To the design office,

We buy for a group of public waterway and dockyard workshops, by open tender. They weld long fillets on lock gates and barge decks by hand, and good welders are short. We need a magnetic welding carriage with a torch oscillator, which runs on the base plate along an upright plate and carries a MIG/MAG torch. We expect 200 a year.

It should travel at 100 to 1,000 mm/min, pull 50 N of hose drag along the joint, and climb 10 degrees. If power fails it must neither let go nor roll away. It weaves up to 20 mm wide, with width, speed and dwell set on the machine, and less than 1 mm of free play at the wire. At the joint's end it stops by itself and fills the crater.

Our torches measure 16 to 22 mm over the barrel and weigh 2.5 kg with their share of hose. The welder sets work angles of 30 to 60 degrees, and moves the torch at least 35 mm up and down and in and out, without tools.

It works between stiffeners and under flanges: at most 300 mm along the joint and 350 mm high, without torch. It must clear spatter lumps of 3 mm, stand on plate at 100 °C, and live with grinding dust.

One person carries it, so keep it below 12 kg. People will heave at the handle with the magnet on: allow 350 N. Releasing the magnet should take one gloved hand and under 50 N, and the release must survive 150 N.

Our supplies give 24 V DC, 3 A, through circular plugs of shell size 14S. EMC follows IEC 60974-10. The tender requires that any yard can repair it with hand tools and standard bought parts.

Price counts, but so does service life: a middle-class machine. You are a small machine-building shop, so plan no tooling that needs thousands of pieces to pay for it, and assembly by a few fitters.

Regards,
Purchasing, Joint Workshops

---

**What holds it down, and what pulls it along**

I start with the forces. I allow 9.3 kg for the carriage, and the torch adds 2.5 kg: 116 N together. On 10 degrees that gives 20 N down the slope. The hose adds 50 N. With the torch set high, the clamp holds it about 130 mm above the plate, so the hose tips the carriage with 6.5 N m. Weight alone resists with 116 N × 51 mm = 5.9 N m, so the leading wheels would lift. The magnet isn't only for slopes.

An electromagnet lets go when power fails, so I take two neodymium blocks, 63.5 × 25.4 × 12.7 mm, under a 12 mm steel back. I estimate 350 N of pull, to be tested. Even about the nearer axle, 40 mm away, that adds 14 N m.

The tyres then carry about 466 N. If soft tyres cost 5% of that in rolling, the pull needed is 20 + 50 + 23 = 93 N. The drive is rated at 5 N m, which on a 30 mm radius is 167 N. Driving one axle would ask for a friction coefficient of about 0.35 on dusty plate, even with the load shared evenly. Driving both more than halves that, so a 6.35 mm chain links the axles. An acetal shoe, set from outside, takes up its wear.

For the reduction, planetary stages alone would need a brake. A one-start worm on a 40-tooth bronze wheel has a lead angle of 4.1 degrees and holds by friction. With a 16:1 planetary head the ratio is 640, and 4,200 rpm gives 6.56 rpm × π × 60 = 1,237 mm/min. The 25 W motor makes 0.057 N m. Times 640, with about a third left after losses, that is some 12 N m, so 5 N m is an easy duty. The worm's thrust is 5 N m / 20 mm = 250 N, and a double-row angular contact bearing takes it.

**Letting go with one hand**

Pulling 350 N off by the handle is no release. I hinge the magnet's back 40 mm behind the blocks and lift it through 11 degrees with a 9 mm crank and a short link. At the start the link pushes with about 400 N, but at only 5.5 mm from the crank's axis: 2.2 N m. A disc spring adds 0.45 N m of friction, so that the lever stays put while the carriage is carried. That makes 2.7 N m, or about 33 N at the lever's tip, 82 mm out. The crank runs past dead centre against a hardened dowel, so "off" stays off.

At 150 N the lever bends where it leaves its hub: 150 N × 75 mm on an 8 mm shank is about 226 MPa. That is why it is quenched and tempered 42CrMo4.

**A body that keeps four axle seats true**

The chassis carries four bearing seats, the worm drive, the hinge and the lever. A folded steel box would need welded bosses, bored afterwards, and would draw flux from the magnet. A casting needs a pattern and would still be machined. At 200 a year I mill it from 6061, 122 × 190 × 58 mm with 10 mm walls, deep enough for the 8 mm bearing seats and the M5 threads.

The wheelbase of 101.6 mm is sixteen chain links. It leaves room at both ends for the guide arms and keeps the machine short. A 0.9 mm stainless plate closes the bottom without shunting the magnet. The tyres are silicone, because polyurethane softens on hot plate, and are moulded onto grooved steel hubs in a simple mould. Copper discs of 50 mm shield the weld-side hubs and the inner 3 mm of their tyres.

Two brass rollers, 202 mm apart, lean on the upright plate. Their arms slide on stainless rails and carry a scale, so the leading arm can be set slightly shorter and the carriage steers into the plate.

**Weaving without open slideways**

A linear oscillator would keep the torch's angle constant, but it puts a slide and its bellows beside the arc. A pendulum needs one shaft and one lip seal. The wire ends about 193 mm from the swing axis, so 20 mm of weave takes 3 degrees each way. I allow 18, so that the weave can sit off centre, and put stops at 25.

The price is geometry. With the torch at 45 degrees the arc runs some 13 degrees off square, so a 10 mm swing to one side moves the wire about 2.2 mm along its own axis. I accept that for fillets.

The same worm pair serves here, behind a 6 W motor with a 14:1 head: 0.0115 N m × 560, with just over a third left, is 2.2 N m. At full swing a torch set at 60 degrees hangs about 47 mm off the axis and asks 1.2 N m. What is left covers roughly 13 N of sideways hose pull at the clamp, so the hose must be hung with care. Worm cap and motor flange shift 0.3 mm each way to set the mesh. At 0.03 mm of backlash the wire moves 0.03 × 193 / 20 = 0.29 mm, before bearing play.

**Setting the torch**

Ball rails would run freely, but they dislike grinding dust. Two equal 60 degree dovetails with brass gibs can be readjusted with a hex key. Each body is 80 mm long and the tongue 36 mm, which leaves 44 mm of travel. An M10 × 1.5 screw holds its setting by itself. One brass saddle joins both slides, and its upright tongue sits 18 mm low so that the oscillator's arm clears the control box.

The torch lies in a 90 degree vee and a hinged jaw closes on it, so every barrel from 16 to 22 mm seats on both flanks. The clamp turns on the M6 stud of a ratchet clamping lever, since a plain screw would need a hex key. A phenolic bush and washer keep welding current out of the bearings. A pull of 50 N on the lever's 45 mm arm is 2.25 N m, and presses the washer with about 1.9 kN. At a friction coefficient of 0.15 and a mean radius of 8.5 mm that holds 2.4 N m. The torch, at most 42 mm from the stud, asks 25 N × 42 mm = 1.05 N m.

**Box, cables and stopping**

The control box is folded and welded steel on a laser-cut deck. Once the handle, the column and its slides are off, it lifts away shut, as a tested unit, and its leads are long enough to unplug. The sockets are 14S. A 7 mm cable arches to the oscillator, with slack for both slides. Plunger switches at the ends stand 128 mm from the centre, beyond everything else. The leading one cuts the travel at once, while swing and trigger stay alive for 1.2 to 3 s to fill the crater.

Other shafts and the slides' knobs are turned, and brackets milled. Motors, bearings, bronze bushes, chain, worm wheels and magnets are bought.

**Order of building**

Magnet and lever shaft go in first, then axles and chain, then the worm drive, built aside and located by a pull dowel. Bottom plate, wheels, hand lever and box follow. Column, slides, oscillator, clamp, handle and guide arms come last. The handle's foot covers part of the drive's fixings, so it comes off before the drive does.

**Check against the brief**

- Speed: met at the top, 1,237 mm/min against 1,000. Smoothness at 100 is to be tested.
- Hose drag and slope: met by calculation for the drive, 167 N against 93. The tyres must grip with (20 + 50) / 466 = 0.15, to be tested on hot, dusty plate.
- Power failure: the magnet holds. The worm's hold under vibration is to be tested.
- Weave: met for width, 3 degrees each way out of 18. Width, speed and the dwell on each side have their own dials. Free play is estimated at up to 0.5 mm, to be tested with the slides included.
- End stop and crater filling: provided where a stiffener or a stop block stands in the way, to be tested. The torch stands 23 mm off the middle, so the last 105 mm before a stiffener at one end, or 151 mm at the other, is left to hand welding. Can the yards accept that? Missed at an open plate edge: nothing stops the carriage there and it could fall. A plate sensor ahead of each axle must cut the travel too. Its kind, its place near the magnet and its wiring are to be worked out, and it is to be tested on hot plate. With the axles 51 mm from the middle, that leaves at least 51 − 23 = 28 mm before such an edge to hand welding, or 51 + 23 = 74 mm at the other end.
- Torch: 16 to 22 mm met by the vee, and 2.5 kg met with 1.2 N m of the swing's 2.2. A long straight torch can strike the grip, so bent ones suit better. If the yards use straight ones, which is to be asked, the grip must move. There is no setting for lead angle.
- Slides: met, 44 mm on both against 35, by hand.
- Work angle: missed at one end. The clamp turns 45 degrees each way from the middle, but beyond about 55 degrees from the vertical the wire meets the upright plate above the corner, even with the slide right in and the guide arms right out. The guide arms must reach further out, by a length to be worked out so that the torch clears the control box at 60 degrees and the 30 degree end isn't lost. No tools are needed: the clamping lever's hub stands about 7 mm clear of a 22 mm barrel, and its arm has a quarter turn free between torch and clamp nut. The arm is metal, so once tight it must be lifted on its ratchet and parked clear of both, or welding current could pass the phenolic by. A lever with an insulated arm must replace it.
- Size: met, 256 mm long of 300, and 305 mm high of 350 with the slide at its top.
- Lumps of 3 mm: met under the chassis, about 4 mm on loaded tyres, and at the copper discs. Discs of 56 mm would cover more of the tyres, but clear the plate by only 2 mm, or about 1 mm loaded. At 50 mm they clear 1 + 3 = 4 mm loaded. The outer 5 mm of the tyres is left bare, and is to be tested under spatter. Chassis and discs both clear 5 mm unloaded, so the O-rings asked for under "Repair" may give 5 − 3 = 2 mm at most.
- Plate at 100 °C: tyres and 150 °C magnets suit it. The temperature inside is to be tested.
- Dust: gaskets close chassis and box, and a lip seal the swing shaft, but the slides lie open. To be tested.
- Mass: 9.3 kg against 12 is an estimate, to be weighed.
- Handle: met for an upward heave. Even at the grip's far end, 350 N × 113 mm on the 22 × 10 mm beside its screw hole is about 108 MPa, and 6061-T6 yields at about 240.
- Release: about 33 N, to be tested. Strength at 150 N is met: 226 MPa in the lever against a yield of at least 650, and 150 N × 82 mm / 10 mm = 1.2 kN on the crank's cross pin, 98 MPa where soft steel shears at about 240.
- Supply: met in normal running, 45 W is 1.9 A. With current limits of 2 A for travel and 1 A for the swing, nothing would be left for the electronics, so the travel limit is set to 1.6 A, which leaves them 3 − 1.6 − 1 = 0.4 A. That case is to be tested.
- EMC: suppressed motors and a bonding screw, to be tested.
- Repair: met for bearings, motors and chain, with hand tools and a puller. Missed for the tyres, which are moulded on, so a worn one means a new wheel from us. The hubs must take standard silicone O-rings instead, their size, grip and squash to be tested. The travel worm's mesh is fixed, so wear there means a new worm wheel. Missed too for circuit boards, worms, slide nuts, gibs, guide rollers, copper discs and the chain's shoe, which are made to our drawings: bought ones must take their place, or the buyer must agree to spares from us, which is still to be asked.
- Service life: not shown. Wear of worm wheels, chain and motor brushes is to be worked out, then proved by an endurance run.
- Price: not costed, still to be done. No piece needs more than a simple mould.

The model below still lacks the plate sensors, the guide arms' further reach, the O-ring tyres and the insulated lever. All four hold up its release.

design.py (build123d, millimetres) builds the pieces and their assembly, and ends with product, the parts list, where each made piece names the folder of its shop programs. Its other words: bodies: what moves as one, the first standing still; joins: how the copies of a body hold; joints: a tree, each at 0 in the pose drawn; stops: copies that meet at the end of a range; loops: pins that close a linkage; couples: gears, screws, belts and cables; rolls: how it runs on the floor; springs: their two ends; cables: drawn only; order: each copy with the way it comes from, and how far; show: about six seconds of the product at work; along: threaded on before the wire is fixed; carries: the load of its use; yearly: how many are made in a year; spec: the ratings, loads, sizes and flows of such a product; drives: what moves each axis; tools: tool points with their payload. Part 1 of 3:

FILE: design.py
"""Magnetic welding carriage with a pendulum torch oscillator. +x points to the weld, y is the line of travel."""
import math

from build123d import *


UP, DOWN, PX, NX, PY, NY = (0, 0, 1), (0, 0, -1), (1, 0, 0), (-1, 0, 0), (0, 1, 0), (0, -1, 0)
SIDES = (-1, 1)
BASE = (Align.CENTER, Align.CENTER, Align.MIN)
PITCH = {3: 0.5, 4: 0.7, 5: 0.8, 6: 1, 8: 1.25, 10: 1.5, 12: 1.5}  # M12 is the fine thread of a cable gland
CLEAR = {3: 3.4, 4: 4.5, 5: 5.5, 6: 6.6, 8: 9}
CBORE = {3: 6, 4: 8, 5: 9.5, 6: 11}
LEAD_IN, TIGHT = 0.5, 0.02  # chamfer at a fit; what a press seat is under size

# Chassis
CHASSIS_X, CHASSIS_Y, CHASSIS_Z0, CHASSIS_Z1, WALL = 61, 95, 8, 66, 10
INNER_X, INNER_Y = CHASSIS_X - WALL, CHASSIS_Y - WALL
BOSS_X, BOSS_Y = 43, 70  # corner bosses on the weld side
DECK_SCREWS = [(-54, s * 87) for s in SIDES]
DECK_BOLTS, DECK_BOLT_Z = [(49, -76), (47, 85)], 13  # they come from below, so that the control box lifts off shut
BOTTOM_SCREWS = [(a * x, b * y) for x, y in ((56, 25), (55, 89)) for a in SIDES for b in SIDES] + [(0, s * 90) for s in SIDES]
BOTTOM_T, DECK_T = 0.91, 3.04
GASKET_T, GASKET_GAP = 1.5, 1  # silicone sponge, squeezed by a third down to its spacers
SEAL_T, SEAL_GAP = 0.5, 0.4  # silicone sheet at bottom plate and panel, squeezed by a fifth
BOTTOM_Z = CHASSIS_Z0 - SEAL_GAP - BOTTOM_T
DECK_Z0 = CHASSIS_Z1 + GASKET_GAP
DECK_Z1 = DECK_Z0 + DECK_T
DECK_GROMMETS = [(-30.5, -20), (-30.5, 55)]  # for the end switches' leads
EARTH_SCREW = (20, 58)  # takes an outside bonding lead
SWITCH_X, SWITCH_R = -46, 5

# Wheels and chain: ISO 04C, 6.35 pitch
WHEEL_D, HUB_D, TYRE_W, TYRE_X = 60, 44, 18, 63
AXLE_Z = WHEEL_D / 2
CHAIN_PITCH, SPROCKET_TEETH, STRAND_LINKS, CHAIN_X = 6.35, 14, 16, 41.7
CHAIN_PIN_D, CHAIN_PIN_L = 2.3, 7.9  # the pins pass between holder arm and tensioner slide; the connecting link's clip faces the arm
SPROCKET_R = CHAIN_PITCH / 2 / math.sin(math.pi / SPROCKET_TEETH)
AXLE_Y = STRAND_LINKS * CHAIN_PITCH / 2
AXLE_D, AXLE_END, CLIP_X, HUB_FLOOR = 10, 74.2, 61.1, 74
HUB_KEY_X, SPROCKET_KEY_X, KEY_Z, SPROCKET_T, COLLAR_D = 68, CHAIN_X + 3.5, 3.3, 2.8, 12
RIM_GROOVES, RIM_GROOVE_W, RIM_GROOVE_D = (3.5, 11.5), 3, 2  # the tyre is moulded into them
DISC_X, DISC_T, DISC_D = 82, 1.52, 50  # a larger disc would strike spatter lumps
SHOE_D, SHOE_L, TENSIONER_T, TENSIONER_Z, TENSIONER_TRAVEL = 16, 8.5, 4.76, 45, 16  # it takes up 5 mm of chain, or 1.7 %
SHOE_Z = AXLE_Z + SPROCKET_R + 2.9 + SHOE_D / 2

# Worm pair, the same in travel drive and oscillator
MODULE, TEETH, WORM_D, WHEEL_FACE, WHEEL_RIM, BACKLASH = 1, 40, 14, 10, 21.5, 0.025  # backlash on each of the two
CENTRES = (WORM_D + MODULE * TEETH) / 2
LEAD = math.pi * MODULE
WORM_HALF, WORM_END, WORM_BEARING, WORM_SET, MOTOR_FACE, WHEEL_SET = 9, 30, 21, 22.5, 37, 8.5
WORM_BEARING_W, WORM_COLLAR = 7, 4  # double-row angular contact bearing 3800, 10 x 19 x 7
WORM_BEARING_END = WORM_BEARING + WORM_BEARING_W
MOTOR_D, MOTOR_PILOT, MOTOR_BOLTS = 32, 19, [(a * 9.2, b * 9.2) for a in SIDES for b in SIDES]  # planetary head: four M3 on a 26 circle
DRIVE_X, DRIVE_Z, BRACKET_SCREW, BRACKET_DOWEL = 13, AXLE_Z + CENTRES + 0.1, 14, 13.2  # the travel drive meshes looser
BRACKET_END = INNER_Y - AXLE_Y

LEVER_Z, LEVER_X, LEVER_ANGLE, LEVER_LEAN, LEVER_LENGTH, LEVER_THROW = 26, -86, 60, 15, 85, 120
CRANK_X, CRANK_T, CRANK_R, CRANK_ANGLE, CRANK_HUB, BUSH_FLANGE = -48.8, 8, 9, -25, 10, 1.5
HORN_ANGLE, HORN_L, HORN_W, HORN_STOP_R = 30, 28, 8, 24
LINK_X, LINK_T, LINK_PIN = -40.45, 3.42, (-2, 42)
HINGE_Y, HINGE_Z, HINGE_D, HINGE_EYE = 76, 15.5, 8, 7
MAGNET_L, MAGNET_W, MAGNET_T, MAGNET_Y, MAGNET_Z = 63.5, 25.4, 12.7, 10.5, 8.5  # two blocks, north and south down
HOLDER_X, HOLDER_Z, HOLDER_T, HOLDER_ARM_T, TROUGH_W, TROUGH_SLOPE, TROUGH_LEFT = MAGNET_L / 2 + 0.1, MAGNET_Z + MAGNET_T, 12, 4.76, 32, 11.5, 1.5

# Guide arms
RAIL_Z, RAIL_H, RAIL_T, RAIL_SCREWS, WING_X = 29.5, 16, 4, (14, 54), 36
ARM_X0, ARM_L, ARM_H, ARM_T, ARM_SLOT = 7, 188, 21, 10, (11.3, 144.7)
ARM_TICKS, TICK_LENGTHS, TICK_W, TICK_D = range(45, 181, 5), (4.5, 8), 0.8, 0.3
POST_T, POST_W, POST_TOP, POST_SCREW_Z, POST_BOLT, POST_Y = 12, 18, 46, 39, 5.5, 6.1
HEAD_W, HEAD_LEG, HEAD_Z0, HEAD_FOOT, HEAD_H, HEAD_REACH = 25, 6, -6.5, 16, 62, 40
HEAD_SLOT = (34, HEAD_H - 11)
ROLLER_D, ROLLER_X, ROLLER_ROOF = 19, 33, 4

# Handle and column
PLATE_T, PLATE_Z0, FOOT_SCREWS_Z = 10, 40.5, (46.5, 61)
HANDLE_X0, HANDLE_X1, HANDLE_NECK, HANDLE_SCREWS_X = 6, 60, 29, (20, 50)
GRIP_X, GRIP_Z, GRIP_D, GRIP_L = (HANDLE_NECK + HANDLE_X1) / 2, 275, 28, 108
COLUMN_X, COLUMN_TOP, COLUMN_SCREW = -11, 210, 18

# Control box; u runs up its sloping top
HOOD_X0, HOOD_X1, HOOD_Y0, HOOD_Y1, HOOD_Z, SLOPE, HOOD_T, HOOD_GAP = -40, 60, -90, 94, 119, 8, 1.52, 0.2
TOP = Plane((HOOD_X0, 0, HOOD_Z), x_dir=(math.cos(math.radians(SLOPE)), 0, math.sin(math.radians(SLOPE))), z_dir=(-math.sin(math.radians(SLOPE)), 0, math.cos(math.radians(SLOPE))))
TOP_U = (HOOD_X1 - HOOD_X0) / math.cos(math.radians(SLOPE))
FLAT_U = (2 * HOOD_T * math.tan(math.radians(45 - SLOPE / 2)), TOP_U - 2 * HOOD_T * math.tan(math.radians(45 + SLOPE / 2)))
OPENING = (13, 88.5, -44, 83)
PANEL, PANEL_T = (5, 96, -54, 92), 1.52
PANEL_SCREWS = [(u, y) for u in (9.5, 91.5) for y in (-49.5, 87)]
ROWS_Y = [19.5 + 29 * (1.5 - k) for k in range(4)]
DISPLAY_U, DISPLAY_H, DISPLAY_W = 76, 17, (25, 20, 20, 25)
POTS = [(53.5, y) for y in ROWS_Y] + [(28, 39)]
TOGGLES = [(28, y) for y in (69, 9, -21)]
PANEL_BOARD, PANEL_POSTS, BOARD_T, BOARD_GAP = (16, 87.5, -42, 81), [(u, y) for u in (20, 61) for y in (-38, 77)], 1.6, 10.48
MAIN_BOARD, MAIN_POSTS, MAIN_Z = (-25, 45, -38, 70), [(x, y) for x in (-21, 41) for y in (-34, 66)], DECK_Z0 + 14
SOCKETS_U, SOCKET_Y, SOCKET_BOLT, SOCKET_HOLE = (18, 50, 82), -71, 11.5, 20  # shell 14S: 30 mm flange, four holes on a 23 square
SOCKET_SCREWS = [(u + a * SOCKET_BOLT, SOCKET_Y + b * SOCKET_BOLT) for u in SOCKETS_U for a in SIDES for b in SIDES]

# Slides: z along the screw, y from the open face to the back
SLIDE_W, SLIDE_D, SLIDE_L, END_T, SCREW_Y, SCREW_LEAD = 56, 20, 80, 8, 10, 1.5
DOVE_HALF, DOVE_D, DOVE_LEAN, GIB_T, TONGUE_L, RUN = 17.5, 6, math.tan(math.radians(30)), 3, 36, 0.03
GIB_SCREWS, END_SCREWS = (-26, 0, 26), [(s * 24, y) for s in SIDES for y in (4.5, 15.5)]
BACK_SCREWS = [(s * 15, z) for s in SIDES for z in (-13, -34)]
WAVE_H = 0.7  # a wave washer under the knob draws the screw's shoulder onto its bush
KNOB_Z, KNOB_D, KNOB_STEM, KNOB_H, KNOB_FLUTES, KNOB_SET = SLIDE_L / 2 + END_T + 1 + WAVE_H, 42, 25, 44, 16, 12
SCREW_TOP = KNOB_Z + KNOB_H - 4
SADDLE_Y, SADDLE_Z, LIFT_Z, CROSS_X = CHASSIS_Y - SLIDE_D - 1, 208, 211, -4
SLIDE_PLAY = (SLIDE_L - TONGUE_L) / 2
TONGUE_DROP = 18  # the upright tongue sits low, so that the arm clears the control box at every setting of both slides

# Oscillator; its housing has its origin on the swing axis, in the worm's plane
SWING_X, SWING_Y, SWING_Z = 150, 47, 163
HOUSING_X0, HOUSING_X1, HOUSING_Y, HOUSING_Z, EAR_X = -47.5, 18, 22, 27, -86
POCKET_Z0 = -WHEEL_RIM - 2.5  # the pocket's round corner clears the edge of the wheel's rim
CARRIER_Y, CARRIER_T, CARRIER_X0, CARRIER_X1, CARRIER_Z0 = SADDLE_Y - 1 - SLIDE_D, 10, -9, 102, 136
EAR_SCREWS = [(-63.5 + 11.5 * math.cos(math.radians(a)), -9.5 + 11.5 * math.sin(math.radians(a))) for a in (60, 180, 300)]
CAP_SCREWS = [(a * 16.5, b * 21.5) for a in SIDES for b in SIDES]
FLANGE_SCREWS = [(a * 16.5, b * 18) for a in SIDES for b in SIDES]
COVER_D, COVER_H, COVER_Z, SENSOR_BOLT, WORM_CAP_BOLT = 41, 67, HOUSING_Z + 4, 18, 16
MESH_FLOAT, CARRIER_SEAT = 0.3, 23  # motor flange and worm cap shift so far, to set the backlash and take up wear
WORM_CAP_Z, WORM_CAP_T = HOUSING_Z + 0.2, 7.8  # the cap stands just off the housing, on flange sealant, so that its screws clamp the bearing
LEAD_WAY, LEAD_HOLE, LEAD_OUT_Z, LEAD_BUSH_L = (-6, 16.4), 4.5, 15, 10  # the motor's leads, from the worm's axis
BOX_D, BOX_WALL, GLAND_WALL, GLAND_Y, GLAND_Z, BOX_SCREWS = 25, 3, 8, 34, -16, [(-43.5, 12), (13.5, -16.5), (13.5, 16.5)]  # terminal box
TERMINAL_X, TERMINAL_BOLT = -20.5, 13.5
SWING_ARM, SWING_ANGLE, SWING_ARM_Y, SWING_ARM_T = 36.5, -69, -34, 10
SWING_STOP, STOP_R, STOP_SLOT_W, STOP_SLOT_D = 25, 19, 4.4, 5  # a dowel in a closed slot behind the arm, where no finger reaches

# Torch clamp, for torches of 16 to 22: origin on its pivot, x along the eye bolt, z up the torch
WORK_ANGLE, LUG_Y0, LUG_Y1, JAW_Z0, JAW_Z1, JAW_PART, JAW_OPEN = 45, 3, 11, -44, -18, -28, 50
VEE_Y, VEE_D, JAW_REST = -23, 12.5, -9  # a vee of 90 degrees; the open jaw leaves a mouth of 25
JAW_PIN, BOLT_X, BOLT_Y, BOLT_L, FORK_X, NUT_X = (-19, -3.5), -38, -40, 75, -12, 11
JAW_MID = (JAW_Z0 + JAW_Z1) / 2
BALL_R, BALL_SEAT, BALL_NOSE = 6, 9.4, 1  # the sleeve's ball nose sits in a countersink in the fork, so that the bolt pulls straight at any opening
BALL_Z = BALL_R * math.sqrt(2) - BALL_SEAT / 2


def frame(origin, z=UP, x=None):
    """A place with its z, and if need be its x, along the given ways."""
    return Plane(origin, x_dir=x, z_dir=z).location


def polar(r, angle, aside=0):
    """The point r along a line at this angle, and so far to its left."""
    c, s = math.cos(math.radians(angle)), math.sin(math.radians(angle))
    return r * c - aside * s, r * s + aside * c


def outline(*corners, on=Plane.XY):
    """A sketch through corners (a, b); a third number is a radius there, or a chamfer if it is negative."""
    if sum(p[0] * q[1] - p[1] * q[0] for p, q in zip(corners, corners[1:] + corners[:1])) < 0:
        corners = corners[::-1]
    with BuildSketch(on) as sketch:
        Polygon(*[c[:2] for c in corners], align=None)
        for a, b, size in (c for c in corners if len(c) == 3):
            corner = sketch.vertices().sort_by_distance((a, b, 0))[0]
            fillet(corner, size) if size > 0 else chamfer(corner, -size)
    return sketch.sketch


def oblong(a0, a1, b0, b1, r=0, on=Plane.XY):
    return outline(*[(a, b, r) if r else (a, b) for a, b in ((a0, b0), (a1, b0), (a1, b1), (a0, b1))], on=on)


def across_x(x):
    """The plane at x, with sketch coordinates y and z; it extrudes toward +x."""
    return Plane.YZ.offset(x)


def across_y(y):
    """The plane at y, with sketch coordinates x and z; it extrudes toward -y."""
    return Plane.XZ.offset(-y)


def turned(*corners):
    """The body of revolution about z of a profile (radius, z)."""
    revolve(outline(*corners, on=Plane.XZ), Axis.Z)


def rod(points, way, d, length, mode=Mode.ADD):
    with Locations(*[frame(p, way) for p in points]):
        Cylinder(d / 2, length, align=BASE, mode=mode)


def cone(points, way, d0, d1, length):
    with Locations(*[frame(p, way) for p in points]):
        Cone(d0 / 2, d1 / 2, length, align=BASE, mode=Mode.SUBTRACT)


def deeper(points, way, depth):
    return [Vector(p) + Vector(way) * depth for p in points]


def drilled(points, way, d, depth, blind=False):
    rod(points, way, d, depth, Mode.SUBTRACT)
    if blind:
        cone(deeper(points, way, depth), way, d, 0, 0.3 * d)


def reamed(points, way, d, depth, blind=False):
    rod(points, way, d, depth, Mode.SUBTRACT)
    if blind:
        rod(points, way, d - 0.2, depth + 1, Mode.SUBTRACT)
        cone(deeper(points, way, depth + 1), way, d - 0.2, 0, 0.3 * (d - 0.2))


def tapped(points, way, d, depth, blind=False):
    rod(points, way, d, depth, Mode.SUBTRACT)
    if blind:
        core, further = d - PITCH[d], depth + 3 * PITCH[d]
        rod(points, way, core, further, Mode.SUBTRACT)
        cone(deeper(points, way, further), way, core, 0, 0.3 * core)


def sunk(points, way, d, depth):
    """A flat-bottomed recess for a head or a flange."""
    rod(points, way, d, depth, Mode.SUBTRACT)


def seat(points, way, d, depth):
    """A bored H7 seat with a lead-in."""
    rod(points, way, d, depth, Mode.SUBTRACT)
    cone(points, way, d + 2 * LEAD_IN, d, LEAD_IN)


def countersink(points, way, d):
    cone(points, way, d, 0, d / 2)


def counterbored(points, way, screw, depth, head):
    drilled(points, way, CLEAR[screw], depth)
    sunk(points, way, CBORE[screw], head)


def countersunk(points, way, screw, depth):
    drilled(points, way, CLEAR[screw], depth)
    countersink(points, way, 2.24 * screw)


def slot(on, a, b, width, depth, mode=Mode.SUBTRACT):
    """A round-ended slot, or bar, between two centres."""
    with BuildSketch(on) as sketch:
        SlotCenterPoint((Vector(a) + Vector(b)) / 2, b, width)
    extrude(sketch.sketch, depth, mode=mode)


def keyway(width, reach, z0, z1):
    """A broached keyway to DIN 6885 on the +x side of a bore along z."""
    extrude(oblong(0, reach, -width / 2, width / 2, on=Plane.XY.offset(z0)), z1 - z0, mode=Mode.SUBTRACT)


# ---------------------------------------------------------------- chassis and control box

def cavity(on):
    return outline((-INNER_X, -INNER_Y, 7), (BOSS_X, -INNER_Y, 7), (BOSS_X, -BOSS_Y, 1), (INNER_X, -BOSS_Y, 6.5),
                   (INNER_X, BOSS_Y, 6.5), (BOSS_X, BOSS_Y, 1), (BOSS_X, INNER_Y, 7), (-INNER_X, INNER_Y, 7), on=on)


def footprint(z):
    return oblong(-CHASSIS_X, CHASSIS_X, -CHASSIS_Y, CHASSIS_Y, 3, Plane.XY.offset(z))


HORN_GAP = math.degrees(math.asin((HORN_W / 2 + 3) / HORN_STOP_R))
CRANK_STOPS = [(y, LEVER_Z + z) for y, z in (polar(HORN_STOP_R, HORN_ANGLE - HORN_GAP), polar(HORN_STOP_R, HORN_ANGLE + LEVER_THROW + HORN_GAP))]


def make_chassis():
    height = CHASSIS_Z1 - CHASSIS_Z0
    with BuildPart() as part:
        extrude(footprint(CHASSIS_Z0), height)
        extrude(cavity(Plane.XY.offset(CHASSIS_Z0)), height, mode=Mode.SUBTRACT)
        tapped([(x, y, CHASSIS_Z1) for x, y in DECK_SCREWS], DOWN, 4, 8, blind=True)
        drilled([(x, y, CHASSIS_Z1) for x, y in DECK_BOLTS], DOWN, CLEAR[4], height / 2)
        counterbored([(x, y, CHASSIS_Z0) for x, y in DECK_BOLTS], UP, 4, height / 2, DECK_BOLT_Z - CHASSIS_Z0)
        tapped([(x, y, CHASSIS_Z0) for x, y in BOTTOM_SCREWS], UP, 3, 6.5, blind=True)
        for s in SIDES:
            axles = [(s * CHASSIS_X, e * AXLE_Y, AXLE_Z) for e in SIDES]
            drilled(axles, (-s, 0, 0), 22, WALL)
            seat(axles, (-s, 0, 0), 26 - TIGHT, 8)  # bearing 6000
            end, inward = s * CHASSIS_Y, (0, -s, 0)
            extrude(oblong(end - RAIL_T / 2, end + RAIL_T / 2, RAIL_Z - RAIL_H / 2 - 0.05, RAIL_Z + RAIL_H / 2 + 0.05, on=across_x(0)), CHASSIS_X, both=True, mode=Mode.SUBTRACT)
            floor = end - s * RAIL_T / 2
            tapped([(RAIL_SCREWS[0], floor, RAIL_Z)], inward, 4, WALL - RAIL_T / 2)
            tapped([(RAIL_SCREWS[1], floor, RAIL_Z)], inward, 4, 7.5, blind=True)
            tapped([(WING_X, floor, RAIL_Z)], inward, 6, 14)
            tapped([(SWITCH_X, floor, RAIL_Z)], inward, 8, WALL + 3)
        reamed([(-CHASSIS_X, 0, LEVER_Z)], PX, 12, WALL)
        reamed([(-CHASSIS_X, *stop) for stop in CRANK_STOPS], PX, 6 - TIGHT, WALL)
        reamed([(-CHASSIS_X, HINGE_Y, HINGE_Z)], PX, HINGE_D - 0.03, WALL + 1)
        reamed([(CHASSIS_X, HINGE_Y, HINGE_Z)], NX, HINGE_D + 0.03, CHASSIS_X - BOSS_X + 1)
        tapped([(-CHASSIS_X, *EARTH_SCREW)], PX, 4, WALL)
        slot(across_x(INNER_X), (0, TENSIONER_Z), (0, TENSIONER_Z - TENSIONER_TRAVEL), CLEAR[6], WALL)
        tapped([(HANDLE_SCREWS_X[0], -CHASSIS_Y, z) for z in FOOT_SCREWS_Z], PY, 5, WALL)
        tapped([(HANDLE_SCREWS_X[1], -CHASSIS_Y, z) for z in FOOT_SCREWS_Z], PY, 5, WALL, blind=True)
        tapped([(COLUMN_X + s * COLUMN_SCREW, CHASSIS_Y, z) for s in SIDES for z in FOOT_SCREWS_Z], NY, 5, WALL)
        counterbored([(DRIVE_X + s * BRACKET_SCREW, -CHASSIS_Y, DRIVE_Z) for s in SIDES], PY, 4, WALL, 4.4)
        reamed([(DRIVE_X, -CHASSIS_Y, DRIVE_Z - BRACKET_DOWEL)], PY, 5 - TIGHT, WALL)
    return part.part


def make_bottom_plate():
    with BuildPart() as part:
        extrude(footprint(0), BOTTOM_T)
        for places, d in ((BOTTOM_SCREWS, CLEAR[3]), (DECK_BOLTS, CBORE[4])):
            rod([(x, y, 0) for x, y in places], UP, d, BOTTOM_T, Mode.SUBTRACT)
    return part.part


def make_bottom_gasket():
    with BuildPart() as part:
        extrude(footprint(0), SEAL_T)
        extrude(cavity(Plane.XY), SEAL_T, mode=Mode.SUBTRACT)
        for places, d in ((BOTTOM_SCREWS, CLEAR[3]), (DECK_BOLTS, CBORE[4])):
            rod([(x, y, 0) for x, y in places], UP, d, SEAL_T, Mode.SUBTRACT)
    return part.part


def make_deck_gasket():
    with BuildPart() as part:
        extrude(footprint(0), GASKET_T)
        extrude(cavity(Plane.XY), GASKET_T, mode=Mode.SUBTRACT)
        rod([(x, y, 0) for x, y in DECK_SCREWS + DECK_BOLTS], UP, 8.2, GASKET_T, Mode.SUBTRACT)
    return part.part


def make_deck():
    with BuildPart() as part:
        extrude(footprint(0), DECK_T)
        extrude(oblong(DRIVE_X - 22, DRIVE_X + 22, -INNER_Y - 0.5, INNER_Y + 2, 2), DECK_T, mode=Mode.SUBTRACT)  # room for the travel drive
        rod([(x, y, 0) for x, y in DECK_SCREWS], UP, CLEAR[4], DECK_T, Mode.SUBTRACT)
        rod([(x, y, 0) for x, y in DECK_GROMMETS], UP, 11, DECK_T, Mode.SUBTRACT)
        reamed([(x, y, DECK_T) for x, y in MAIN_POSTS], DOWN, 4.2, DECK_T)
        reamed([(x, y, DECK_T) for x, y in DECK_BOLTS], DOWN, 5.4, DECK_T)  # for clinch nuts
    return part.part


def hood_wall_z(x, below):
    """The height at x of a line that runs so far below the hood's top."""
    return HOOD_Z + (x - HOOD_X0) * math.tan(math.radians(SLOPE)) - below / math.cos(math.radians(SLOPE))


def hood_end_wall():
    """The corners (x, z) of an end wall below its bend; it reaches into the corners, which are welded."""
    x0, x1, bend = HOOD_X0 + HOOD_T + HOOD_GAP, HOOD_X1 - HOOD_T - HOOD_GAP, 2 * HOOD_T
    root = [TOP.from_local_coords((u, 0, -drop)) for u, drop in ((FLAT_U[1], bend + 0.3), (FLAT_U[1], bend), (FLAT_U[0], bend), (FLAT_U[0], bend + 0.3))]
    return [(x0, hood_wall_z(x0, bend + 0.3)), (x0, DECK_Z1), (x1, DECK_Z1), (x1, hood_wall_z(x1, bend + 0.3))] + [(p.X, p.Z) for p in root]


def make_hood():
    t, bend = HOOD_T, 2 * HOOD_T
    with BuildPart() as part:
        for inset, mode in ((0, Mode.ADD), (t, Mode.SUBTRACT)):
            x0, x1 = HOOD_X0 + inset, HOOD_X1 - inset
            section = outline((x0, DECK_Z1), (x1, DECK_Z1), (x1, hood_wall_z(x1, inset), bend - inset), (x0, hood_wall_z(x0, inset), bend - inset), on=across_y(HOOD_Y1 - bend))
            extrude(section, HOOD_Y1 - HOOD_Y0 - 2 * bend, mode=mode)
        for x, u in zip((HOOD_X0, HOOD_X1 - t), FLAT_U):
            top = TOP.from_local_coords((u, 0, -bend)).Z - 0.3
            extrude(oblong(HOOD_Y0 + t + HOOD_GAP, HOOD_Y1 - t - HOOD_GAP, DECK_Z1, top, on=across_x(x)), t)
        for y, s in ((HOOD_Y0, -1), (HOOD_Y1, 1)):
            with BuildSketch(Plane(TOP.from_local_coords((FLAT_U[0], y - s * bend, -bend)), x_dir=PY, z_dir=TOP.x_dir)):
                Circle(bend)
                Circle(t, mode=Mode.SUBTRACT)
                Rectangle(bend, bend, align=(Align.MIN if s > 0 else Align.MAX, Align.MIN), mode=Mode.INTERSECT)
            extrude(amount=FLAT_U[1] - FLAT_U[0])
            extrude(outline(*hood_end_wall(), on=across_y(max(y, y - s * t))), t)
        down = -TOP.z_dir
        extrude(oblong(*OPENING, 3, TOP), -t, mode=Mode.SUBTRACT)
        rod([TOP.from_local_coords((u, SOCKET_Y, 0)) for u in SOCKETS_U], down, SOCKET_HOLE, t, Mode.SUBTRACT)
        reamed([TOP.from_local_coords((u, y, 0)) for u, y in PANEL_SCREWS + SOCKET_SCREWS], down, 4.2, t)  # for clinch nuts
    return part.part


def make_panel():
    with BuildPart() as part:
        extrude(oblong(*PANEL, 2), PANEL_T)
        for y, w in zip(ROWS_Y, DISPLAY_W):
            extrude(oblong(DISPLAY_U - DISPLAY_H / 2, DISPLAY_U + DISPLAY_H / 2, y - w / 2, y + w / 2, 0.8), PANEL_T, mode=Mode.SUBTRACT)
        for places, d in ((PANEL_SCREWS, CLEAR[3]), (POTS, 7.2), (TOGGLES, 6.2)):
            rod([(u, y, 0) for u, y in places], UP, d, PANEL_T, Mode.SUBTRACT)
        reamed([(u, y, PANEL_T) for u, y in PANEL_POSTS], DOWN, 4.2, PANEL_T)
    return part.part


def make_panel_gasket():
    with BuildPart() as part:
        extrude(oblong(*PANEL, 2), SEAL_T)
        extrude(oblong(*OPENING, 3), SEAL_T, mode=Mode.SUBTRACT)
        rod([(u, y, 0) for u, y in PANEL_SCREWS], UP, CLEAR[3], SEAL_T, Mode.SUBTRACT)
    return part.part


def make_display_window():
    with BuildPart() as part:
        extrude(oblong(-11, 11, -14.2, 14.2, 1), 2)
    return part.part


def make_rating_plate():
    with BuildPart() as part:
        extrude(oblong(-52, 52, -21, 21, 1.5), 0.61)
    return part.part


def make_main_board():
    with BuildPart() as part:
        extrude(oblong(*MAIN_BOARD), BOARD_T)
        rod([(x, y, 0) for x, y in MAIN_POSTS], UP, 3.2, BOARD_T, Mode.SUBTRACT)
    return part.part


TOGGLE_PINS, TOGGLE_HOLE, POT_LUGS = 4.7, 1.6, 4.8


def make_panel_board():
    with BuildPart() as part:
        extrude(oblong(*PANEL_BOARD), BOARD_T)
        rod([(u, y, 0) for u, y in PANEL_POSTS], UP, 3.2, BOARD_T, Mode.SUBTRACT)
        rod([(u, y + k * TOGGLE_PINS, 0) for u, y in TOGGLES for k in (-1, 0, 1)], UP, TOGGLE_HOLE, BOARD_T, Mode.SUBTRACT)
        for u, y in ((u, y + s * POT_LUGS) for u, y in POTS for s in SIDES):
            slot(Plane.XY, (u - 0.35, y), (u + 0.35, y), 1.1, BOARD_T)
    return part.part


# ---------------------------------------------------------------- travel drive

def make_axle():  # its collar places worm wheel and sprocket
    r, groove = AXLE_D / 2, [(AXLE_D / 2, CLIP_X - 0.05), (4.8, CLIP_X - 0.05), (4.8, CLIP_X + 1.05), (AXLE_D / 2, CLIP_X + 1.05)]  # DIN 471
    wheel, sprocket = DRIVE_X + WHEEL_FACE / 2, CHAIN_X - SPROCKET_T / 2
    with BuildPart() as part:
        turned((0, -AXLE_END), (r, -AXLE_END, -LEAD_IN), *[(a, -z) for a, z in groove[::-1]], (r, wheel), (COLLAR_D / 2, wheel), (COLLAR_D / 2, sprocket), (r, sprocket), *groove, (r, AXLE_END, -LEAD_IN), (0, AXLE_END))
        for z, length in ((-HUB_KEY_X, 8), (DRIVE_X - 3.5, 14), (SPROCKET_KEY_X, 8), (HUB_KEY_X, 8)):
            slot(across_x(KEY_Z), (0, z - length / 2 + 1.5), (0, z + length / 2 - 1.5), 3, r)
        for s in SIDES:
            tapped([(0, 0, s * AXLE_END)], (0, 0, -s), 4, 12, blind=True)
    return part.part


RIM = [(HUB_D / 2 - deep, z + along) for z in RIM_GROOVES for deep, along in ((0, 0), (RIM_GROOVE_D, 0), (RIM_GROOVE_D, RIM_GROOVE_W), (0, RIM_GROOVE_W))]
HUB_BOSS = CLIP_X + 1 - TYRE_X


def make_wheel_hub():  # the rim is knurled: knurl and grooves hold the tyre
    floor = HUB_FLOOR - TYRE_X
    with BuildPart() as part:
        turned((0, HUB_BOSS), (8, HUB_BOSS), (8, 0), (HUB_D / 2, 0), *RIM, (HUB_D / 2, TYRE_W), (16.5, TYRE_W, -1), (16.5, floor, 1), (0, floor))
        countersink([(0, 0, HUB_BOSS)], UP, AXLE_D + 2 * LEAD_IN)
        reamed([(0, 0, HUB_BOSS)], UP, AXLE_D, floor - HUB_BOSS)
        keyway(3, KEY_Z + 3.1, HUB_BOSS, floor)
    return part.part


def make_tyre():  # 70 Shore A; it gives 0.9 under weight and magnet
    with BuildPart() as part:
        turned((HUB_D / 2, 0), (WHEEL_D / 2, 0, 1.5), (WHEEL_D / 2, TYRE_W, 1.5), (HUB_D / 2, TYRE_W), *RIM[::-1])
    return part.part


def make_spatter_disc():
    with BuildPart() as part:
        Cylinder(DISC_D / 2, DISC_T, align=BASE)
        Cylinder(CLEAR[4] / 2, DISC_T, align=BASE, mode=Mode.SUBTRACT)
    return part.part


def make_disc_spacer():
    length = DISC_X - AXLE_END
    with BuildPart() as part:
        turned((0, 0), (9, 0, -0.3), (9, length, -0.3), (0, length))
        drilled([(0, 0, length)], DOWN, CLEAR[4], length)
    return part.part


WORM_ROOT, WORM_TIP = WORM_D / 2 - 1.25 * MODULE, WORM_D / 2 + MODULE
WORM_GROOVE = (LEAD + BACKLASH * 2) / 2 - 2.5 * MODULE * math.tan(math.radians(20))  # width at the root


def make_worm():  # a screw in its end clamps the bearing's inner ring against the collar
    neck, end, collar = WORM_ROOT - 0.25, 0.2 - WORM_BEARING_END, WORM_COLLAR - WORM_BEARING
    flank = WORM_GROOVE / 2 + (WORM_TIP + 0.2 - WORM_ROOT) * math.tan(math.radians(20))
    gap = outline((WORM_ROOT, -WORM_GROOVE / 2), (WORM_TIP + 0.2, -flank), (WORM_TIP + 0.2, flank), (WORM_ROOT, WORM_GROOVE / 2), on=Plane.XZ)
    one_turn = Solid.sweep(gap.face(), Wire(Helix(LEAD, LEAD, WORM_D / 2).edges()), is_frenet=True)
    with BuildPart() as part:
        turned((0, end), (5, end, -LEAD_IN), (5, -WORM_BEARING), (COLLAR_D / 2, -WORM_BEARING), (COLLAR_D / 2, collar), (5, collar), (5, -WORM_HALF),
               (WORM_TIP, -WORM_HALF, -1), (WORM_TIP, WORM_HALF), (neck, WORM_HALF), (neck, WORM_HALF + 6), (WORM_TIP, WORM_HALF + 6), (WORM_TIP, WORM_END, -LEAD_IN), (0, WORM_END))
        for k in range(-4, 3):
            add(Pos(0, 0, (k + 0.5) * LEAD) * one_turn, mode=Mode.SUBTRACT)
        reamed([(0, 0, WORM_END)], DOWN, 8, 12.5, blind=True)
        tapped([(WORM_TIP, 0, WORM_SET)], NX, 4, 5)
        tapped([(0, 0, end)], UP, 6, 10, blind=True)
    return part.part


def make_motor_bracket():
    with BuildPart() as part:
        extrude(outline((-21, -BRACKET_END, -3), (21, -BRACKET_END, -3), (21, MOTOR_FACE, -1), (-21, MOTOR_FACE, -1)), 17, both=True)
        extrude(oblong(-16.5, 16.5, 1.5 - WORM_BEARING, MOTOR_FACE - 6, 3.5), 17, both=True, mode=Mode.SUBTRACT)
        drilled([(0, -BRACKET_END, 0)], PY, 16.5, BRACKET_END - WORM_BEARING + 1.5)
        seat([(0, -BRACKET_END, 0)], PY, 19, BRACKET_END - WORM_BEARING)  # bearing 3800
        tapped([(s * BRACKET_SCREW, -BRACKET_END, 0) for s in SIDES], PY, 4, 8, blind=True)
        drilled([(x, -BRACKET_END, z) for x, z in MOTOR_BOLTS], PY, 5, BRACKET_END - WORM_BEARING + 1.5)  # for the driver
        reamed([(0, -BRACKET_END, -BRACKET_DOWEL)], PY, 5.02, 7, blind=True)
        seat([(0, MOTOR_FACE, 0)], NY, MOTOR_PILOT, 6)
        drilled([(x, MOTOR_FACE, z) for x, z in MOTOR_BOLTS], NY, CLEAR[3], 6)
    return part.part


def make_bearing_spacer():  # between the worm's bearing and the end wall
    length = BRACKET_END - WORM_BEARING_END - 0.12
    with BuildPart() as part:
        turned((0, 0), (9.45, 0, -LEAD_IN), (9.45, length, -LEAD_IN), (0, length))
        drilled([(0, 0, length)], DOWN, 15, length)
    return part.part


def make_tensioner_slide():  # z = 0 lies on the wall, whose slot it always covers; its screw pushes it down from outside and clamps it
    over = CLEAR[6] / 2 + 0.7 + TENSIONER_TRAVEL
    with BuildPart() as part:
        extrude(oblong(-over, over, -7, 7, 2), TENSIONER_T)
        tapped([(0, 0, TENSIONER_T)], DOWN, 6, TENSIONER_T)
        tapped([(SHOE_Z - TENSIONER_Z, 0, TENSIONER_T)], DOWN, 4, TENSIONER_T)
    return part.part


def make_tensioner_shoe():
    with BuildPart() as part:
        turned((0, 0), (SHOE_D / 2, 0), (SHOE_D / 2, SHOE_L, -LEAD_IN), (0, SHOE_L))
        counterbored([(0, 0, SHOE_L)], DOWN, 4, SHOE_L, 2.5)
    return part.part


# ---------------------------------------------------------------- magnet

def make_magnet_holder():  # it carries the flux; a lip places the magnets, and a sloping trough clears the motor when it is lifted
    front, back, top = MAGNET_Y - MAGNET_W, MAGNET_Y + MAGNET_W + 0.1, HOLDER_Z + HOLDER_T
    floor = HOLDER_Z + TROUGH_LEFT
    with BuildPart() as part:
        extrude(outline((front, HOLDER_Z), (back, HOLDER_Z), (back, HOLDER_Z - 1), (back + 2, HOLDER_Z - 1), (back + 2, top), (front, top), on=across_x(0)), HOLDER_X, both=True)
        extrude(outline((front, floor), (front + (top - floor) / math.tan(math.radians(TROUGH_SLOPE)), top), (front, top), on=across_x(DRIVE_X)), TROUGH_W / 2, both=True, mode=Mode.SUBTRACT)
    return part.part


def holder_arm(*ear):
    """Sketched in y and z of the carriage; it dips under the rear axle to the hinge."""
    low, high, end = HINGE_Z - HINGE_EYE, HINGE_Z + HINGE_EYE, HINGE_Y + HINGE_EYE
    with BuildPart() as part:
        extrude(outline((-12, HOLDER_Z - 1, 1), (31, HOLDER_Z - 1, 4), (41, low, 5), (end, low, 6.9), (end, high, 6.9), (70, high, 5), (64, 18, 5), (44, 18, 6), (38, 30, 2), *ear, (-12, 30, 1)), HOLDER_ARM_T)
        reamed([(HINGE_Y, HINGE_Z, HOLDER_ARM_T)], DOWN, HINGE_D + 0.03, HOLDER_ARM_T)
        if ear:
            reamed([(*LINK_PIN, HOLDER_ARM_T)], DOWN, 5 - TIGHT, HOLDER_ARM_T)
    return part.part


def make_holder_arm():
    return holder_arm()


def make_lifting_arm():
    y, z = LINK_PIN
    return holder_arm((y + 14, 30, 6), (y + 5, z + 6, 6), (y - 6, z + 6, 6))


HINGE_CLIPS = (-HOLDER_X - HOLDER_ARM_T - 0.8, HOLDER_X + HOLDER_ARM_T + 0.1)  # the face of each toward -x


def make_hinge_pin():  # pressed into the wall on the lever's side
    r, end = HINGE_D / 2 - 0.005, CHASSIS_X - 0.5
    grooves = [c for z in HINGE_CLIPS for c in ((r, z - 0.05), (3, z - 0.05), (3, z + 0.75), (r, z + 0.75))]  # DIN 6799
    with BuildPart() as part:
        turned((0, -end), (r, -end, -1), *grooves, (r, end, -1), (0, end))
    return part.part


CRANK_PIN = Vector(0, 0, LEVER_Z) + Vector(0, *polar(CRANK_R, CRANK_ANGLE))
LINK = Vector(0, *LINK_PIN) - CRANK_PIN


def make_release_link():
    with BuildPart() as part:
        slot(Plane.XY, (0, 0), (LINK.length, 0), 11, LINK_T, Mode.ADD)
        reamed([(0, 0, LINK_T), (LINK.length, 0, LINK_T)], DOWN, 5.03, LINK_T)
    return part.part


def make_crank():  # its horn runs between two dowels
    r, half = CRANK_HUB, HORN_W / 2
    lobe, below = polar(14, HORN_ANGLE, -half)
    shoulder = polar((r - polar(0, HORN_ANGLE, half)[1]) / math.sin(math.radians(HORN_ANGLE)), HORN_ANGLE, half)
    with BuildPart() as part:
        extrude(outline((-r, -r, 7), (lobe, -r, 5), (lobe, below, 3.5), (*polar(HORN_L, HORN_ANGLE, -half), 2), (*polar(HORN_L, HORN_ANGLE, half), 2), (*shoulder, 5), (-r, r, 7)), CRANK_T)
        reamed([(0, 0, CRANK_T)], DOWN, 10, CRANK_T)
        reamed([(*polar(CRANK_R, CRANK_ANGLE), CRANK_T)], DOWN, 5 - TIGHT, CRANK_T)
        reamed([(0, -r, CRANK_T / 2)], PY, 4 - TIGHT, 2 * r)
    return part.part


JOURNAL, LEVER_AT = CRANK_X + CRANK_T + CHASSIS_X + BUSH_FLANGE, CRANK_X + CRANK_T - LEVER_X
HUB_R, LEVER_MOUTH, LEVER_SEAT, LEVER_THREAD = 8.5, 10, 2.5, (-7, 0.5)


def along_lever(distance):
    """A point of the lever's axis in the hub."""
    out, up = polar(distance, LEVER_LEAN)
    return out, 0, LEVER_AT + up


def make_lever_shaft():  # one piece with the lever's hub; z runs outward from the crank's inner face, and x toward the lever
    end, pin_way, mouth = LEVER_AT + 8, Vector(*polar(1, LEVER_ANGLE - 90)), Vector(along_lever(LEVER_MOUTH))
    way = Vector(along_lever(0)) - Vector(along_lever(1))
    with BuildPart() as part:
        turned((0, 0), (4.99, 0, -LEAD_IN), (4.99, JOURNAL), (HUB_R, JOURNAL, -LEAD_IN), (HUB_R, end, -1), (0, end))
        reamed([pin_way * 5 + Vector(0, 0, CRANK_T / 2)], -pin_way, 4, 10)
        tapped([mouth], way, 6, 2 * LEVER_MOUTH)
        sunk([mouth], way, 8, LEVER_MOUTH - LEVER_SEAT)
    return part.part


def make_magnet_lever():  # a plain shank in the hub takes the bending, and the thread behind it only the pull
    with BuildPart() as part:
        turned((0, LEVER_THREAD[0]), (3, LEVER_THREAD[0], -0.6), (3, LEVER_THREAD[1]), (2.25, LEVER_THREAD[1]), (2.25, LEVER_SEAT), (3.985, LEVER_SEAT), (3.985, LEVER_MOUTH + 0.5),
               (5.75, LEVER_LENGTH, 3), (0, LEVER_LENGTH))
    return part.part


# ---------------------------------------------------------------- guide arms, handle and column

def make_guide_rail():
    with BuildPart() as part:
        extrude(oblong(-CHASSIS_X, CHASSIS_X, -RAIL_H / 2, RAIL_H / 2), RAIL_T)
        countersunk([(x, 0, RAIL_T) for x in RAIL_SCREWS], DOWN, 4, RAIL_T)
        drilled([(WING_X, 0, RAIL_T)], DOWN, CLEAR[6], RAIL_T)
        drilled([(SWITCH_X, 0, RAIL_T)], DOWN, 8.4, RAIL_T)
    return part.part


def make_guide_arm():  # both edges carry the scale, so that one piece serves either end
    with BuildPart() as part:
        extrude(oblong(0, ARM_L, -ARM_H / 2, ARM_H / 2), ARM_T)
        extrude(oblong(0, ARM_L, -RAIL_H / 2 - 0.1, RAIL_H / 2 + 0.1), RAIL_T / 2 + 0.2, mode=Mode.SUBTRACT)
        slot(Plane.XY, (ARM_SLOT[0], 0), (ARM_SLOT[1], 0), CLEAR[6], ARM_T)
        tapped([(ARM_L, s * POST_BOLT, POST_Y) for s in SIDES], NX, 4, 7, blind=True)
        for s in SIDES:
            with BuildSketch(across_y(s * ARM_H / 2)):
                for k, x in enumerate(ARM_TICKS):
                    with Locations((x, ARM_T)):
                        SlotOverall(2 * TICK_LENGTHS[k % 2], TICK_W, rotation=90)
            extrude(amount=TICK_D, both=True, mode=Mode.SUBTRACT)
    return part.part


def make_guide_post():
    with BuildPart() as part:
        extrude(outline((-POST_W / 2, -ARM_H / 2, 1), (POST_W / 2, -ARM_H / 2, 1), (POST_W / 2, POST_TOP, 5), (-POST_W / 2, POST_TOP, 5)), POST_T)
        counterbored([(0, s * POST_BOLT, POST_T) for s in SIDES], DOWN, 4, POST_T, 5.5)
        tapped([(0, POST_SCREW_Z, POST_T)], DOWN, 6, POST_T)
    return part.part


def make_guide_head():
    half, top, roof = HEAD_W / 2, HEAD_H, HEAD_FOOT - ROLLER_ROOF
    with BuildPart() as part:
        extrude(outline((0, -half), (HEAD_REACH, -half, 3), (HEAD_REACH, half, 3), (0, half)), HEAD_FOOT)
        extrude(outline((-half, 0), (half, 0), (half, top, half - 1), (-half, top, half - 1), on=across_x(0)), HEAD_LEG)
        slot(across_x(0), (0, HEAD_SLOT[0]), (0, HEAD_SLOT[1]), CLEAR[6], HEAD_LEG)
        slot(Plane.XY, (ROLLER_X, 0), (HEAD_REACH + 1, 0), ROLLER_D + 1, roof)
        drilled([(ROLLER_X, 0, HEAD_FOOT)], DOWN, 5.1, ROLLER_ROOF)
    return part.part


def make_guide_roller():
    with BuildPart() as part:
        turned((0, 0), (ROLLER_D / 2, 0, -1), (ROLLER_D / 2, 9.7, -1), (0, 9.7))
        reamed([(0, 0, 9.7)], DOWN, 6.1, 9.7)
    return part.part


def make_handle_plate():  # sketched in x and z of the carriage; its own z points outward
    crown = GRIP_Z + (HANDLE_X1 - HANDLE_NECK) / 2
    with BuildPart() as part:
        extrude(outline((HANDLE_X0, PLATE_Z0, 1), (HANDLE_X1, PLATE_Z0, 1), (HANDLE_X1, crown, 15), (HANDLE_NECK, crown, 15), (HANDLE_NECK, 154, 8), (HANDLE_X0, 141, 10)), PLATE_T)
        counterbored([(x, z, PLATE_T) for x in HANDLE_SCREWS_X for z in FOOT_SCREWS_Z], DOWN, 5, PLATE_T, 5.5)
        drilled([(GRIP_X, GRIP_Z, PLATE_T)], DOWN, CLEAR[8], PLATE_T)
    return part.part


def make_grip():
    with BuildPart() as part:
        turned((0, 0), (GRIP_D / 2, 0, -LEAD_IN), (GRIP_D / 2, GRIP_L, 3), (0, GRIP_L))
        drilled([(0, 0, GRIP_L)], DOWN, 18, 72, blind=True)
        tapped([(0, 0, 0)], UP, 8, 18, blind=True)
    return part.part


def make_column():  # its own z points outward
    half = SLIDE_W / 2
    with BuildPart() as part:
        extrude(oblong(-half, half, PLATE_Z0, COLUMN_TOP, 1), PLATE_T)
        extrude(oblong(-half, half, 130, 139), 1, mode=Mode.SUBTRACT)
        places = [(s * COLUMN_SCREW, z) for s in SIDES for z in FOOT_SCREWS_Z] + [(x, LIFT_Z + z) for x, z in BACK_SCREWS]
        counterbored([(x, z, PLATE_T) for x, z in places], DOWN, 5, PLATE_T, 5.5)
    return part.part


# ---------------------------------------------------------------- cross slides

def make_slide_body():
    wide = DOVE_HALF + DOVE_D * DOVE_LEAN
    with BuildPart() as part:
        extrude(oblong(-SLIDE_W / 2, SLIDE_W / 2, 0, SLIDE_D), SLIDE_L / 2, both=True)
        extrude(outline((-DOVE_HALF, 0), (DOVE_HALF, 0), (wide, DOVE_D), (-wide, DOVE_D)), SLIDE_L / 2, both=True, mode=Mode.SUBTRACT)
        extrude(oblong(-9, 9, 0, 17.3), SLIDE_L / 2, both=True, mode=Mode.SUBTRACT)
        tapped([(x, SLIDE_D, z) for x, z in BACK_SCREWS], NY, 5, 9.3, blind=True)
        tapped([(-SLIDE_W / 2, DOVE_D / 2, z) for z in GIB_SCREWS], PX, 4, 10.2)
        for s in SIDES:
            tapped([(x, y, s * SLIDE_L / 2) for x, y in END_SCREWS], (0, 0, -s), 3, 8.2, blind=True)
    return part.part


def make_slide_end_plate():
    with BuildPart() as part:
        extrude(oblong(-SLIDE_W / 2, SLIDE_W / 2, 0.3, SLIDE_D - 0.3), END_T)  # set back from the faces that slide and seat
        counterbored([(x, y, END_T) for x, y in END_SCREWS], DOWN, 3, END_T, 3.3)
        reamed([(0, SCREW_Y, 0)], UP, 10, END_T)
        sunk([(0, SCREW_Y, 0)], UP, 15.5, 1)
    return part.part


GIB_SECTION = [(-DOVE_HALF - y * DOVE_LEAN + t, y) for y, t in ((0.1, 0.02), (0.1, GIB_T), (DOVE_D - 0.05, GIB_T), (DOVE_D - 0.05, 0.02))]
GIB_L = SLIDE_L - 0.4


def make_gib():
    with BuildPart() as part:
        extrude(outline(*GIB_SECTION), GIB_L / 2, both=True)
    return part.part


SADDLE_HALF, TONGUE_H = 21.5, DOVE_D - 0.1


def make_saddle():
    left, right, web, top = GIB_T - DOVE_HALF + RUN, DOVE_HALF - RUN, 1 - RUN, 1 + TONGUE_H
    lean = lambda y: (y - 1) * DOVE_LEAN
    tongue = [(left - lean(web), web), (right + lean(web), web), (right + lean(top), top), (5.75, top), (5.75, top - 1.6), (-5.75, top - 1.6), (-5.75, top), (left - lean(top), top)]
    with BuildPart() as part:
        extrude(oblong(-SADDLE_HALF, SADDLE_HALF, -TONGUE_DROP - TONGUE_L / 2, SADDLE_HALF, 1, across_y(0)), web, both=True)
        for on in (Plane.XY.offset(-TONGUE_DROP), Plane((0, 0, 0), x_dir=DOWN, z_dir=NX)):
            extrude(outline(*tongue, on=on), TONGUE_L / 2, both=True)
        seat([(0, top, -TONGUE_DROP)], NY, 16, TONGUE_H + 0.5)
        seat([(0, -top, 0)], PY, 16, TONGUE_H + 0.5)
    return part.part


def make_slide_nut():  # z = 0 is the slide's open face
    with BuildPart() as part:
        turned((0, -0.2), (7.98, -0.2, -LEAD_IN), (7.98, 17, -LEAD_IN), (0, 17))
        tapped([(8, 0, SCREW_Y)], NX, 10, 16)
    return part.part


def make_lead_screw():
    r, far, near = 3.98, 0.5 - SLIDE_L / 2, SLIDE_L / 2
    with BuildPart() as part:
        turned((0, far - 6), (r, far - 6, -LEAD_IN), (r, far), (5, far + 5 - r), (5, near), (r, near), (r, SCREW_TOP, -LEAD_IN), (0, SCREW_TOP))
        extrude(oblong(-4, 4, 3.3, 4, on=Plane.XY.offset(KNOB_Z + KNOB_SET)), 5, both=True, mode=Mode.SUBTRACT)
        tapped([(0, 0, SCREW_TOP)], DOWN, 4, 10, blind=True)
    return part.part


FLUTE_D, FLUTE_R = 6.35, KNOB_D / 2 + 2


def make_slide_knob():
    r = KNOB_D / 2
    with BuildPart() as part:
        turned((0, 0), (8.5, 0, -LEAD_IN), (8.5, KNOB_STEM, 1), (r, KNOB_STEM, -1.5), (r, KNOB_H, -3), (0, KNOB_H))
        with PolarLocations(FLUTE_R, KNOB_FLUTES):
            Cylinder(FLUTE_D / 2, KNOB_H, align=BASE, mode=Mode.SUBTRACT)
        reamed([(0, 0, KNOB_H)], DOWN, 8, KNOB_H)
        sunk([(0, 0, KNOB_H)], DOWN, 10, 4)
        tapped([(0, 8.5, KNOB_SET)], NY, 4, 5.5)
    return part.part

# ---------------------------------------------------------------- oscillator

def make_oscillator_arm():  # sketched in x and z of the carriage; its own z points to the handle
    z0, z1, leg = SADDLE_Z - SLIDE_W / 2, SADDLE_Z + SLIDE_W / 2, SWING_X + EAR_X
    with BuildPart() as part:
        extrude(outline((CARRIER_X0, z0, 14), (leg, z0, 7), (leg, CARRIER_Z0, 3), (CARRIER_X1, CARRIER_Z0, 3), (CARRIER_X1, z1, 36), (CARRIER_X0, z1, 17)), CARRIER_T)
        extrude(outline((CARRIER_X0, 219), (CARRIER_X1, 219), (CARRIER_X1, z1), (CARRIER_X0, z1), on=Plane.XY.offset(CARRIER_T)), -1, mode=Mode.SUBTRACT)
        extrude(outline((leg - 14, CARRIER_Z0), (leg + 6, CARRIER_Z0), (leg + 6, 199, 7), (leg - 9, 199, 7), (leg - 9, z0 - 1), (leg - 14, z0 - 1), on=Plane.XY.offset(CARRIER_T)), -1, mode=Mode.SUBTRACT)
        counterbored([(CROSS_X - z, SADDLE_Z + x, CARRIER_T) for x, z in BACK_SCREWS], DOWN, 5, CARRIER_T, 6)
        counterbored([(SWING_X + x, SWING_Z + z, CARRIER_T) for x, z in EAR_SCREWS], DOWN, 4, CARRIER_T, 5)
    return part.part


SWING_STOP_AT = polar(STOP_R, SWING_ANGLE)


def make_oscillator_housing():
    y, z, worm, ear = HOUSING_Y, HOUSING_Z, -CENTRES, CARRIER_Y - SWING_Y
    with BuildPart() as part:
        extrude(oblong(HOUSING_X0, HOUSING_X1, -z, z, on=across_y(0)), y, both=True)
        extrude(outline((EAR_X, -z, 3), (HOUSING_X0, -z), (HOUSING_X0, 8), (EAR_X, 8, 3), on=across_y(ear)), -8)
        extrude(oblong(-7, 12.5, POCKET_Z0, WORM_SET + 2.3, 5, across_x(-23)), HOUSING_X1 + 23, mode=Mode.SUBTRACT)  # a key passes over the wheel to the worm's set screw
        drilled([(worm, 0, z)], DOWN, 17, 2 * z)
        seat([(worm, 0, -z)], UP, CARRIER_SEAT, z - WORM_BEARING)
        drilled([(0, -y, 0)], PY, 24, y - 7)
        seat([(0, -y, 0)], PY, 28 - TIGHT, 13)  # lip seal and bearing 6001
        drilled([(0, y, 0)], NY, 22, y - 12.5)
        seat([(0, y, 0)], NY, 26 - TIGHT, 8)  # bearing 6000
        tapped([(worm + a, b, z) for a, b in FLANGE_SCREWS], DOWN, 3, 5, blind=True)
        tapped([(worm, s * WORM_CAP_BOLT, -z) for s in SIDES], UP, 3, 5, blind=True)
        tapped([(HOUSING_X1, a, b) for a, b in CAP_SCREWS], NX, 3, 6.5, blind=True)
        tapped([(0, y, s * SENSOR_BOLT) for s in SIDES], NY, 3, 6, blind=True)
        tapped([(a, ear + 8, b) for a, b in EAR_SCREWS], NY, 4, 8)
        reamed([(SWING_STOP_AT[0], -y, SWING_STOP_AT[1])], PY, 4 - TIGHT, 6, blind=True)
        drilled([(worm + LEAD_WAY[0], LEAD_WAY[1], z)], DOWN, LEAD_HOLE, z - LEAD_OUT_Z)
        sunk([(worm + LEAD_WAY[0], y, LEAD_OUT_Z)], NY, 12, 9)
        tapped([(TERMINAL_X, y, s * TERMINAL_BOLT) for s in SIDES] + [(a, y, b) for a, b in BOX_SCREWS], NY, 3, 6, blind=True)
    return part.part


def make_terminal_box():  # on the housing's back, over angle sensor and terminal
    x0, x1, z = HOUSING_X0 + GLAND_WALL, HOUSING_X1 - BOX_WALL, HOUSING_Z - BOX_WALL
    with BuildPart() as part:
        extrude(oblong(HOUSING_X0, HOUSING_X1, -HOUSING_Z, HOUSING_Z, 2, across_y(HOUSING_Y)), -BOX_D)
        extrude(outline((x0, -z, 5), (6, -z, 5), (x1, -7, 5), (x1, 7, 5), (6, z, 5), (x0, z, 5), on=across_y(HOUSING_Y)), BOX_WALL - BOX_D, mode=Mode.SUBTRACT)
        drilled([(a, HOUSING_Y, b) for a, b in BOX_SCREWS], PY, CLEAR[3], BOX_D)
        tapped([(HOUSING_X0, GLAND_Y, GLAND_Z)], PX, 12, GLAND_WALL + 2)
    return part.part


CAP_ROUND = 2


def make_housing_cap():
    with BuildPart() as part:
        extrude(oblong(-HOUSING_Y, HOUSING_Y, -HOUSING_Z, HOUSING_Z, 3), 10)
        fillet(part.faces().sort_by(Axis.Z)[-1].edges(), CAP_ROUND)
        extrude(oblong(-9, 9, -17, 17, 5), 5, mode=Mode.SUBTRACT)
        counterbored([(a, b, 10) for a, b in CAP_SCREWS], DOWN, 3, 10, 3.5)
    return part.part


def make_worm_cap():  # it carries the worm's bearing, a 3800, and clamps its outer ring against the housing's shoulder
    boss, bore = CARRIER_SEAT / 2 - MESH_FLOAT, (19 - TIGHT / 2) / 2
    end, shoulder, floor = WORM_BEARING - WORM_CAP_Z + 0.2, WORM_BEARING_END - WORM_CAP_Z, WORM_CAP_T - 1.5
    with BuildPart() as part:
        turned((0, floor), (7, floor), (7, shoulder), (bore, shoulder), (bore, end, -LEAD_IN), (boss, end, -LEAD_IN), (boss, 0), (20, 0), (20, WORM_CAP_T, -LEAD_IN), (0, WORM_CAP_T))
        drilled([(0, s * WORM_CAP_BOLT, WORM_CAP_T) for s in SIDES], DOWN, 3 + 2 * MESH_FLOAT, WORM_CAP_T)
    return part.part


def make_motor_flange():  # z = 0 lies on the housing
    top, spigot = MOTOR_FACE - HOUSING_Z, COVER_D / 2 - 1.8
    with BuildPart() as part:
        extrude(oblong(-COVER_D / 2, COVER_D / 2, -HOUSING_Y, HOUSING_Y, 1), COVER_Z - HOUSING_Z)
        Cylinder(spigot, top, align=BASE)
        drilled([(0, 0, top)], DOWN, 17, top)
        seat([(0, 0, top)], DOWN, MOTOR_PILOT, 2.5)
        drilled([(*LEAD_WAY, top)], DOWN, LEAD_HOLE, top)
        counterbored([(a, b, 0) for a, b in MOTOR_BOLTS], UP, 3, top, 4)
        drilled([(a, b, COVER_Z - HOUSING_Z) for a, b in FLANGE_SCREWS], DOWN, 3 + 2 * MESH_FLOAT, COVER_Z - HOUSING_Z)
        tapped([(spigot, 0, top - 3)], NX, 3, 4, blind=True)
        tapped([(0, spigot, top - 3)], NY, 3, 4, blind=True)
    return part.part


def make_motor_cover():
    r, bore = COVER_D / 2, COVER_D / 2 - 1.75
    with BuildPart() as part:
        turned((bore, 0, -0.3), (r, 0), (r, COVER_H, -0.8), (0, COVER_H), (0, COVER_H - 2.5), (bore, COVER_H - 2.5, 1))
        for way in (Vector(PX), Vector(PY)):
            drilled([way * r + Vector(0, 0, 3)], -way, 3.2, 3.5)
    return part.part
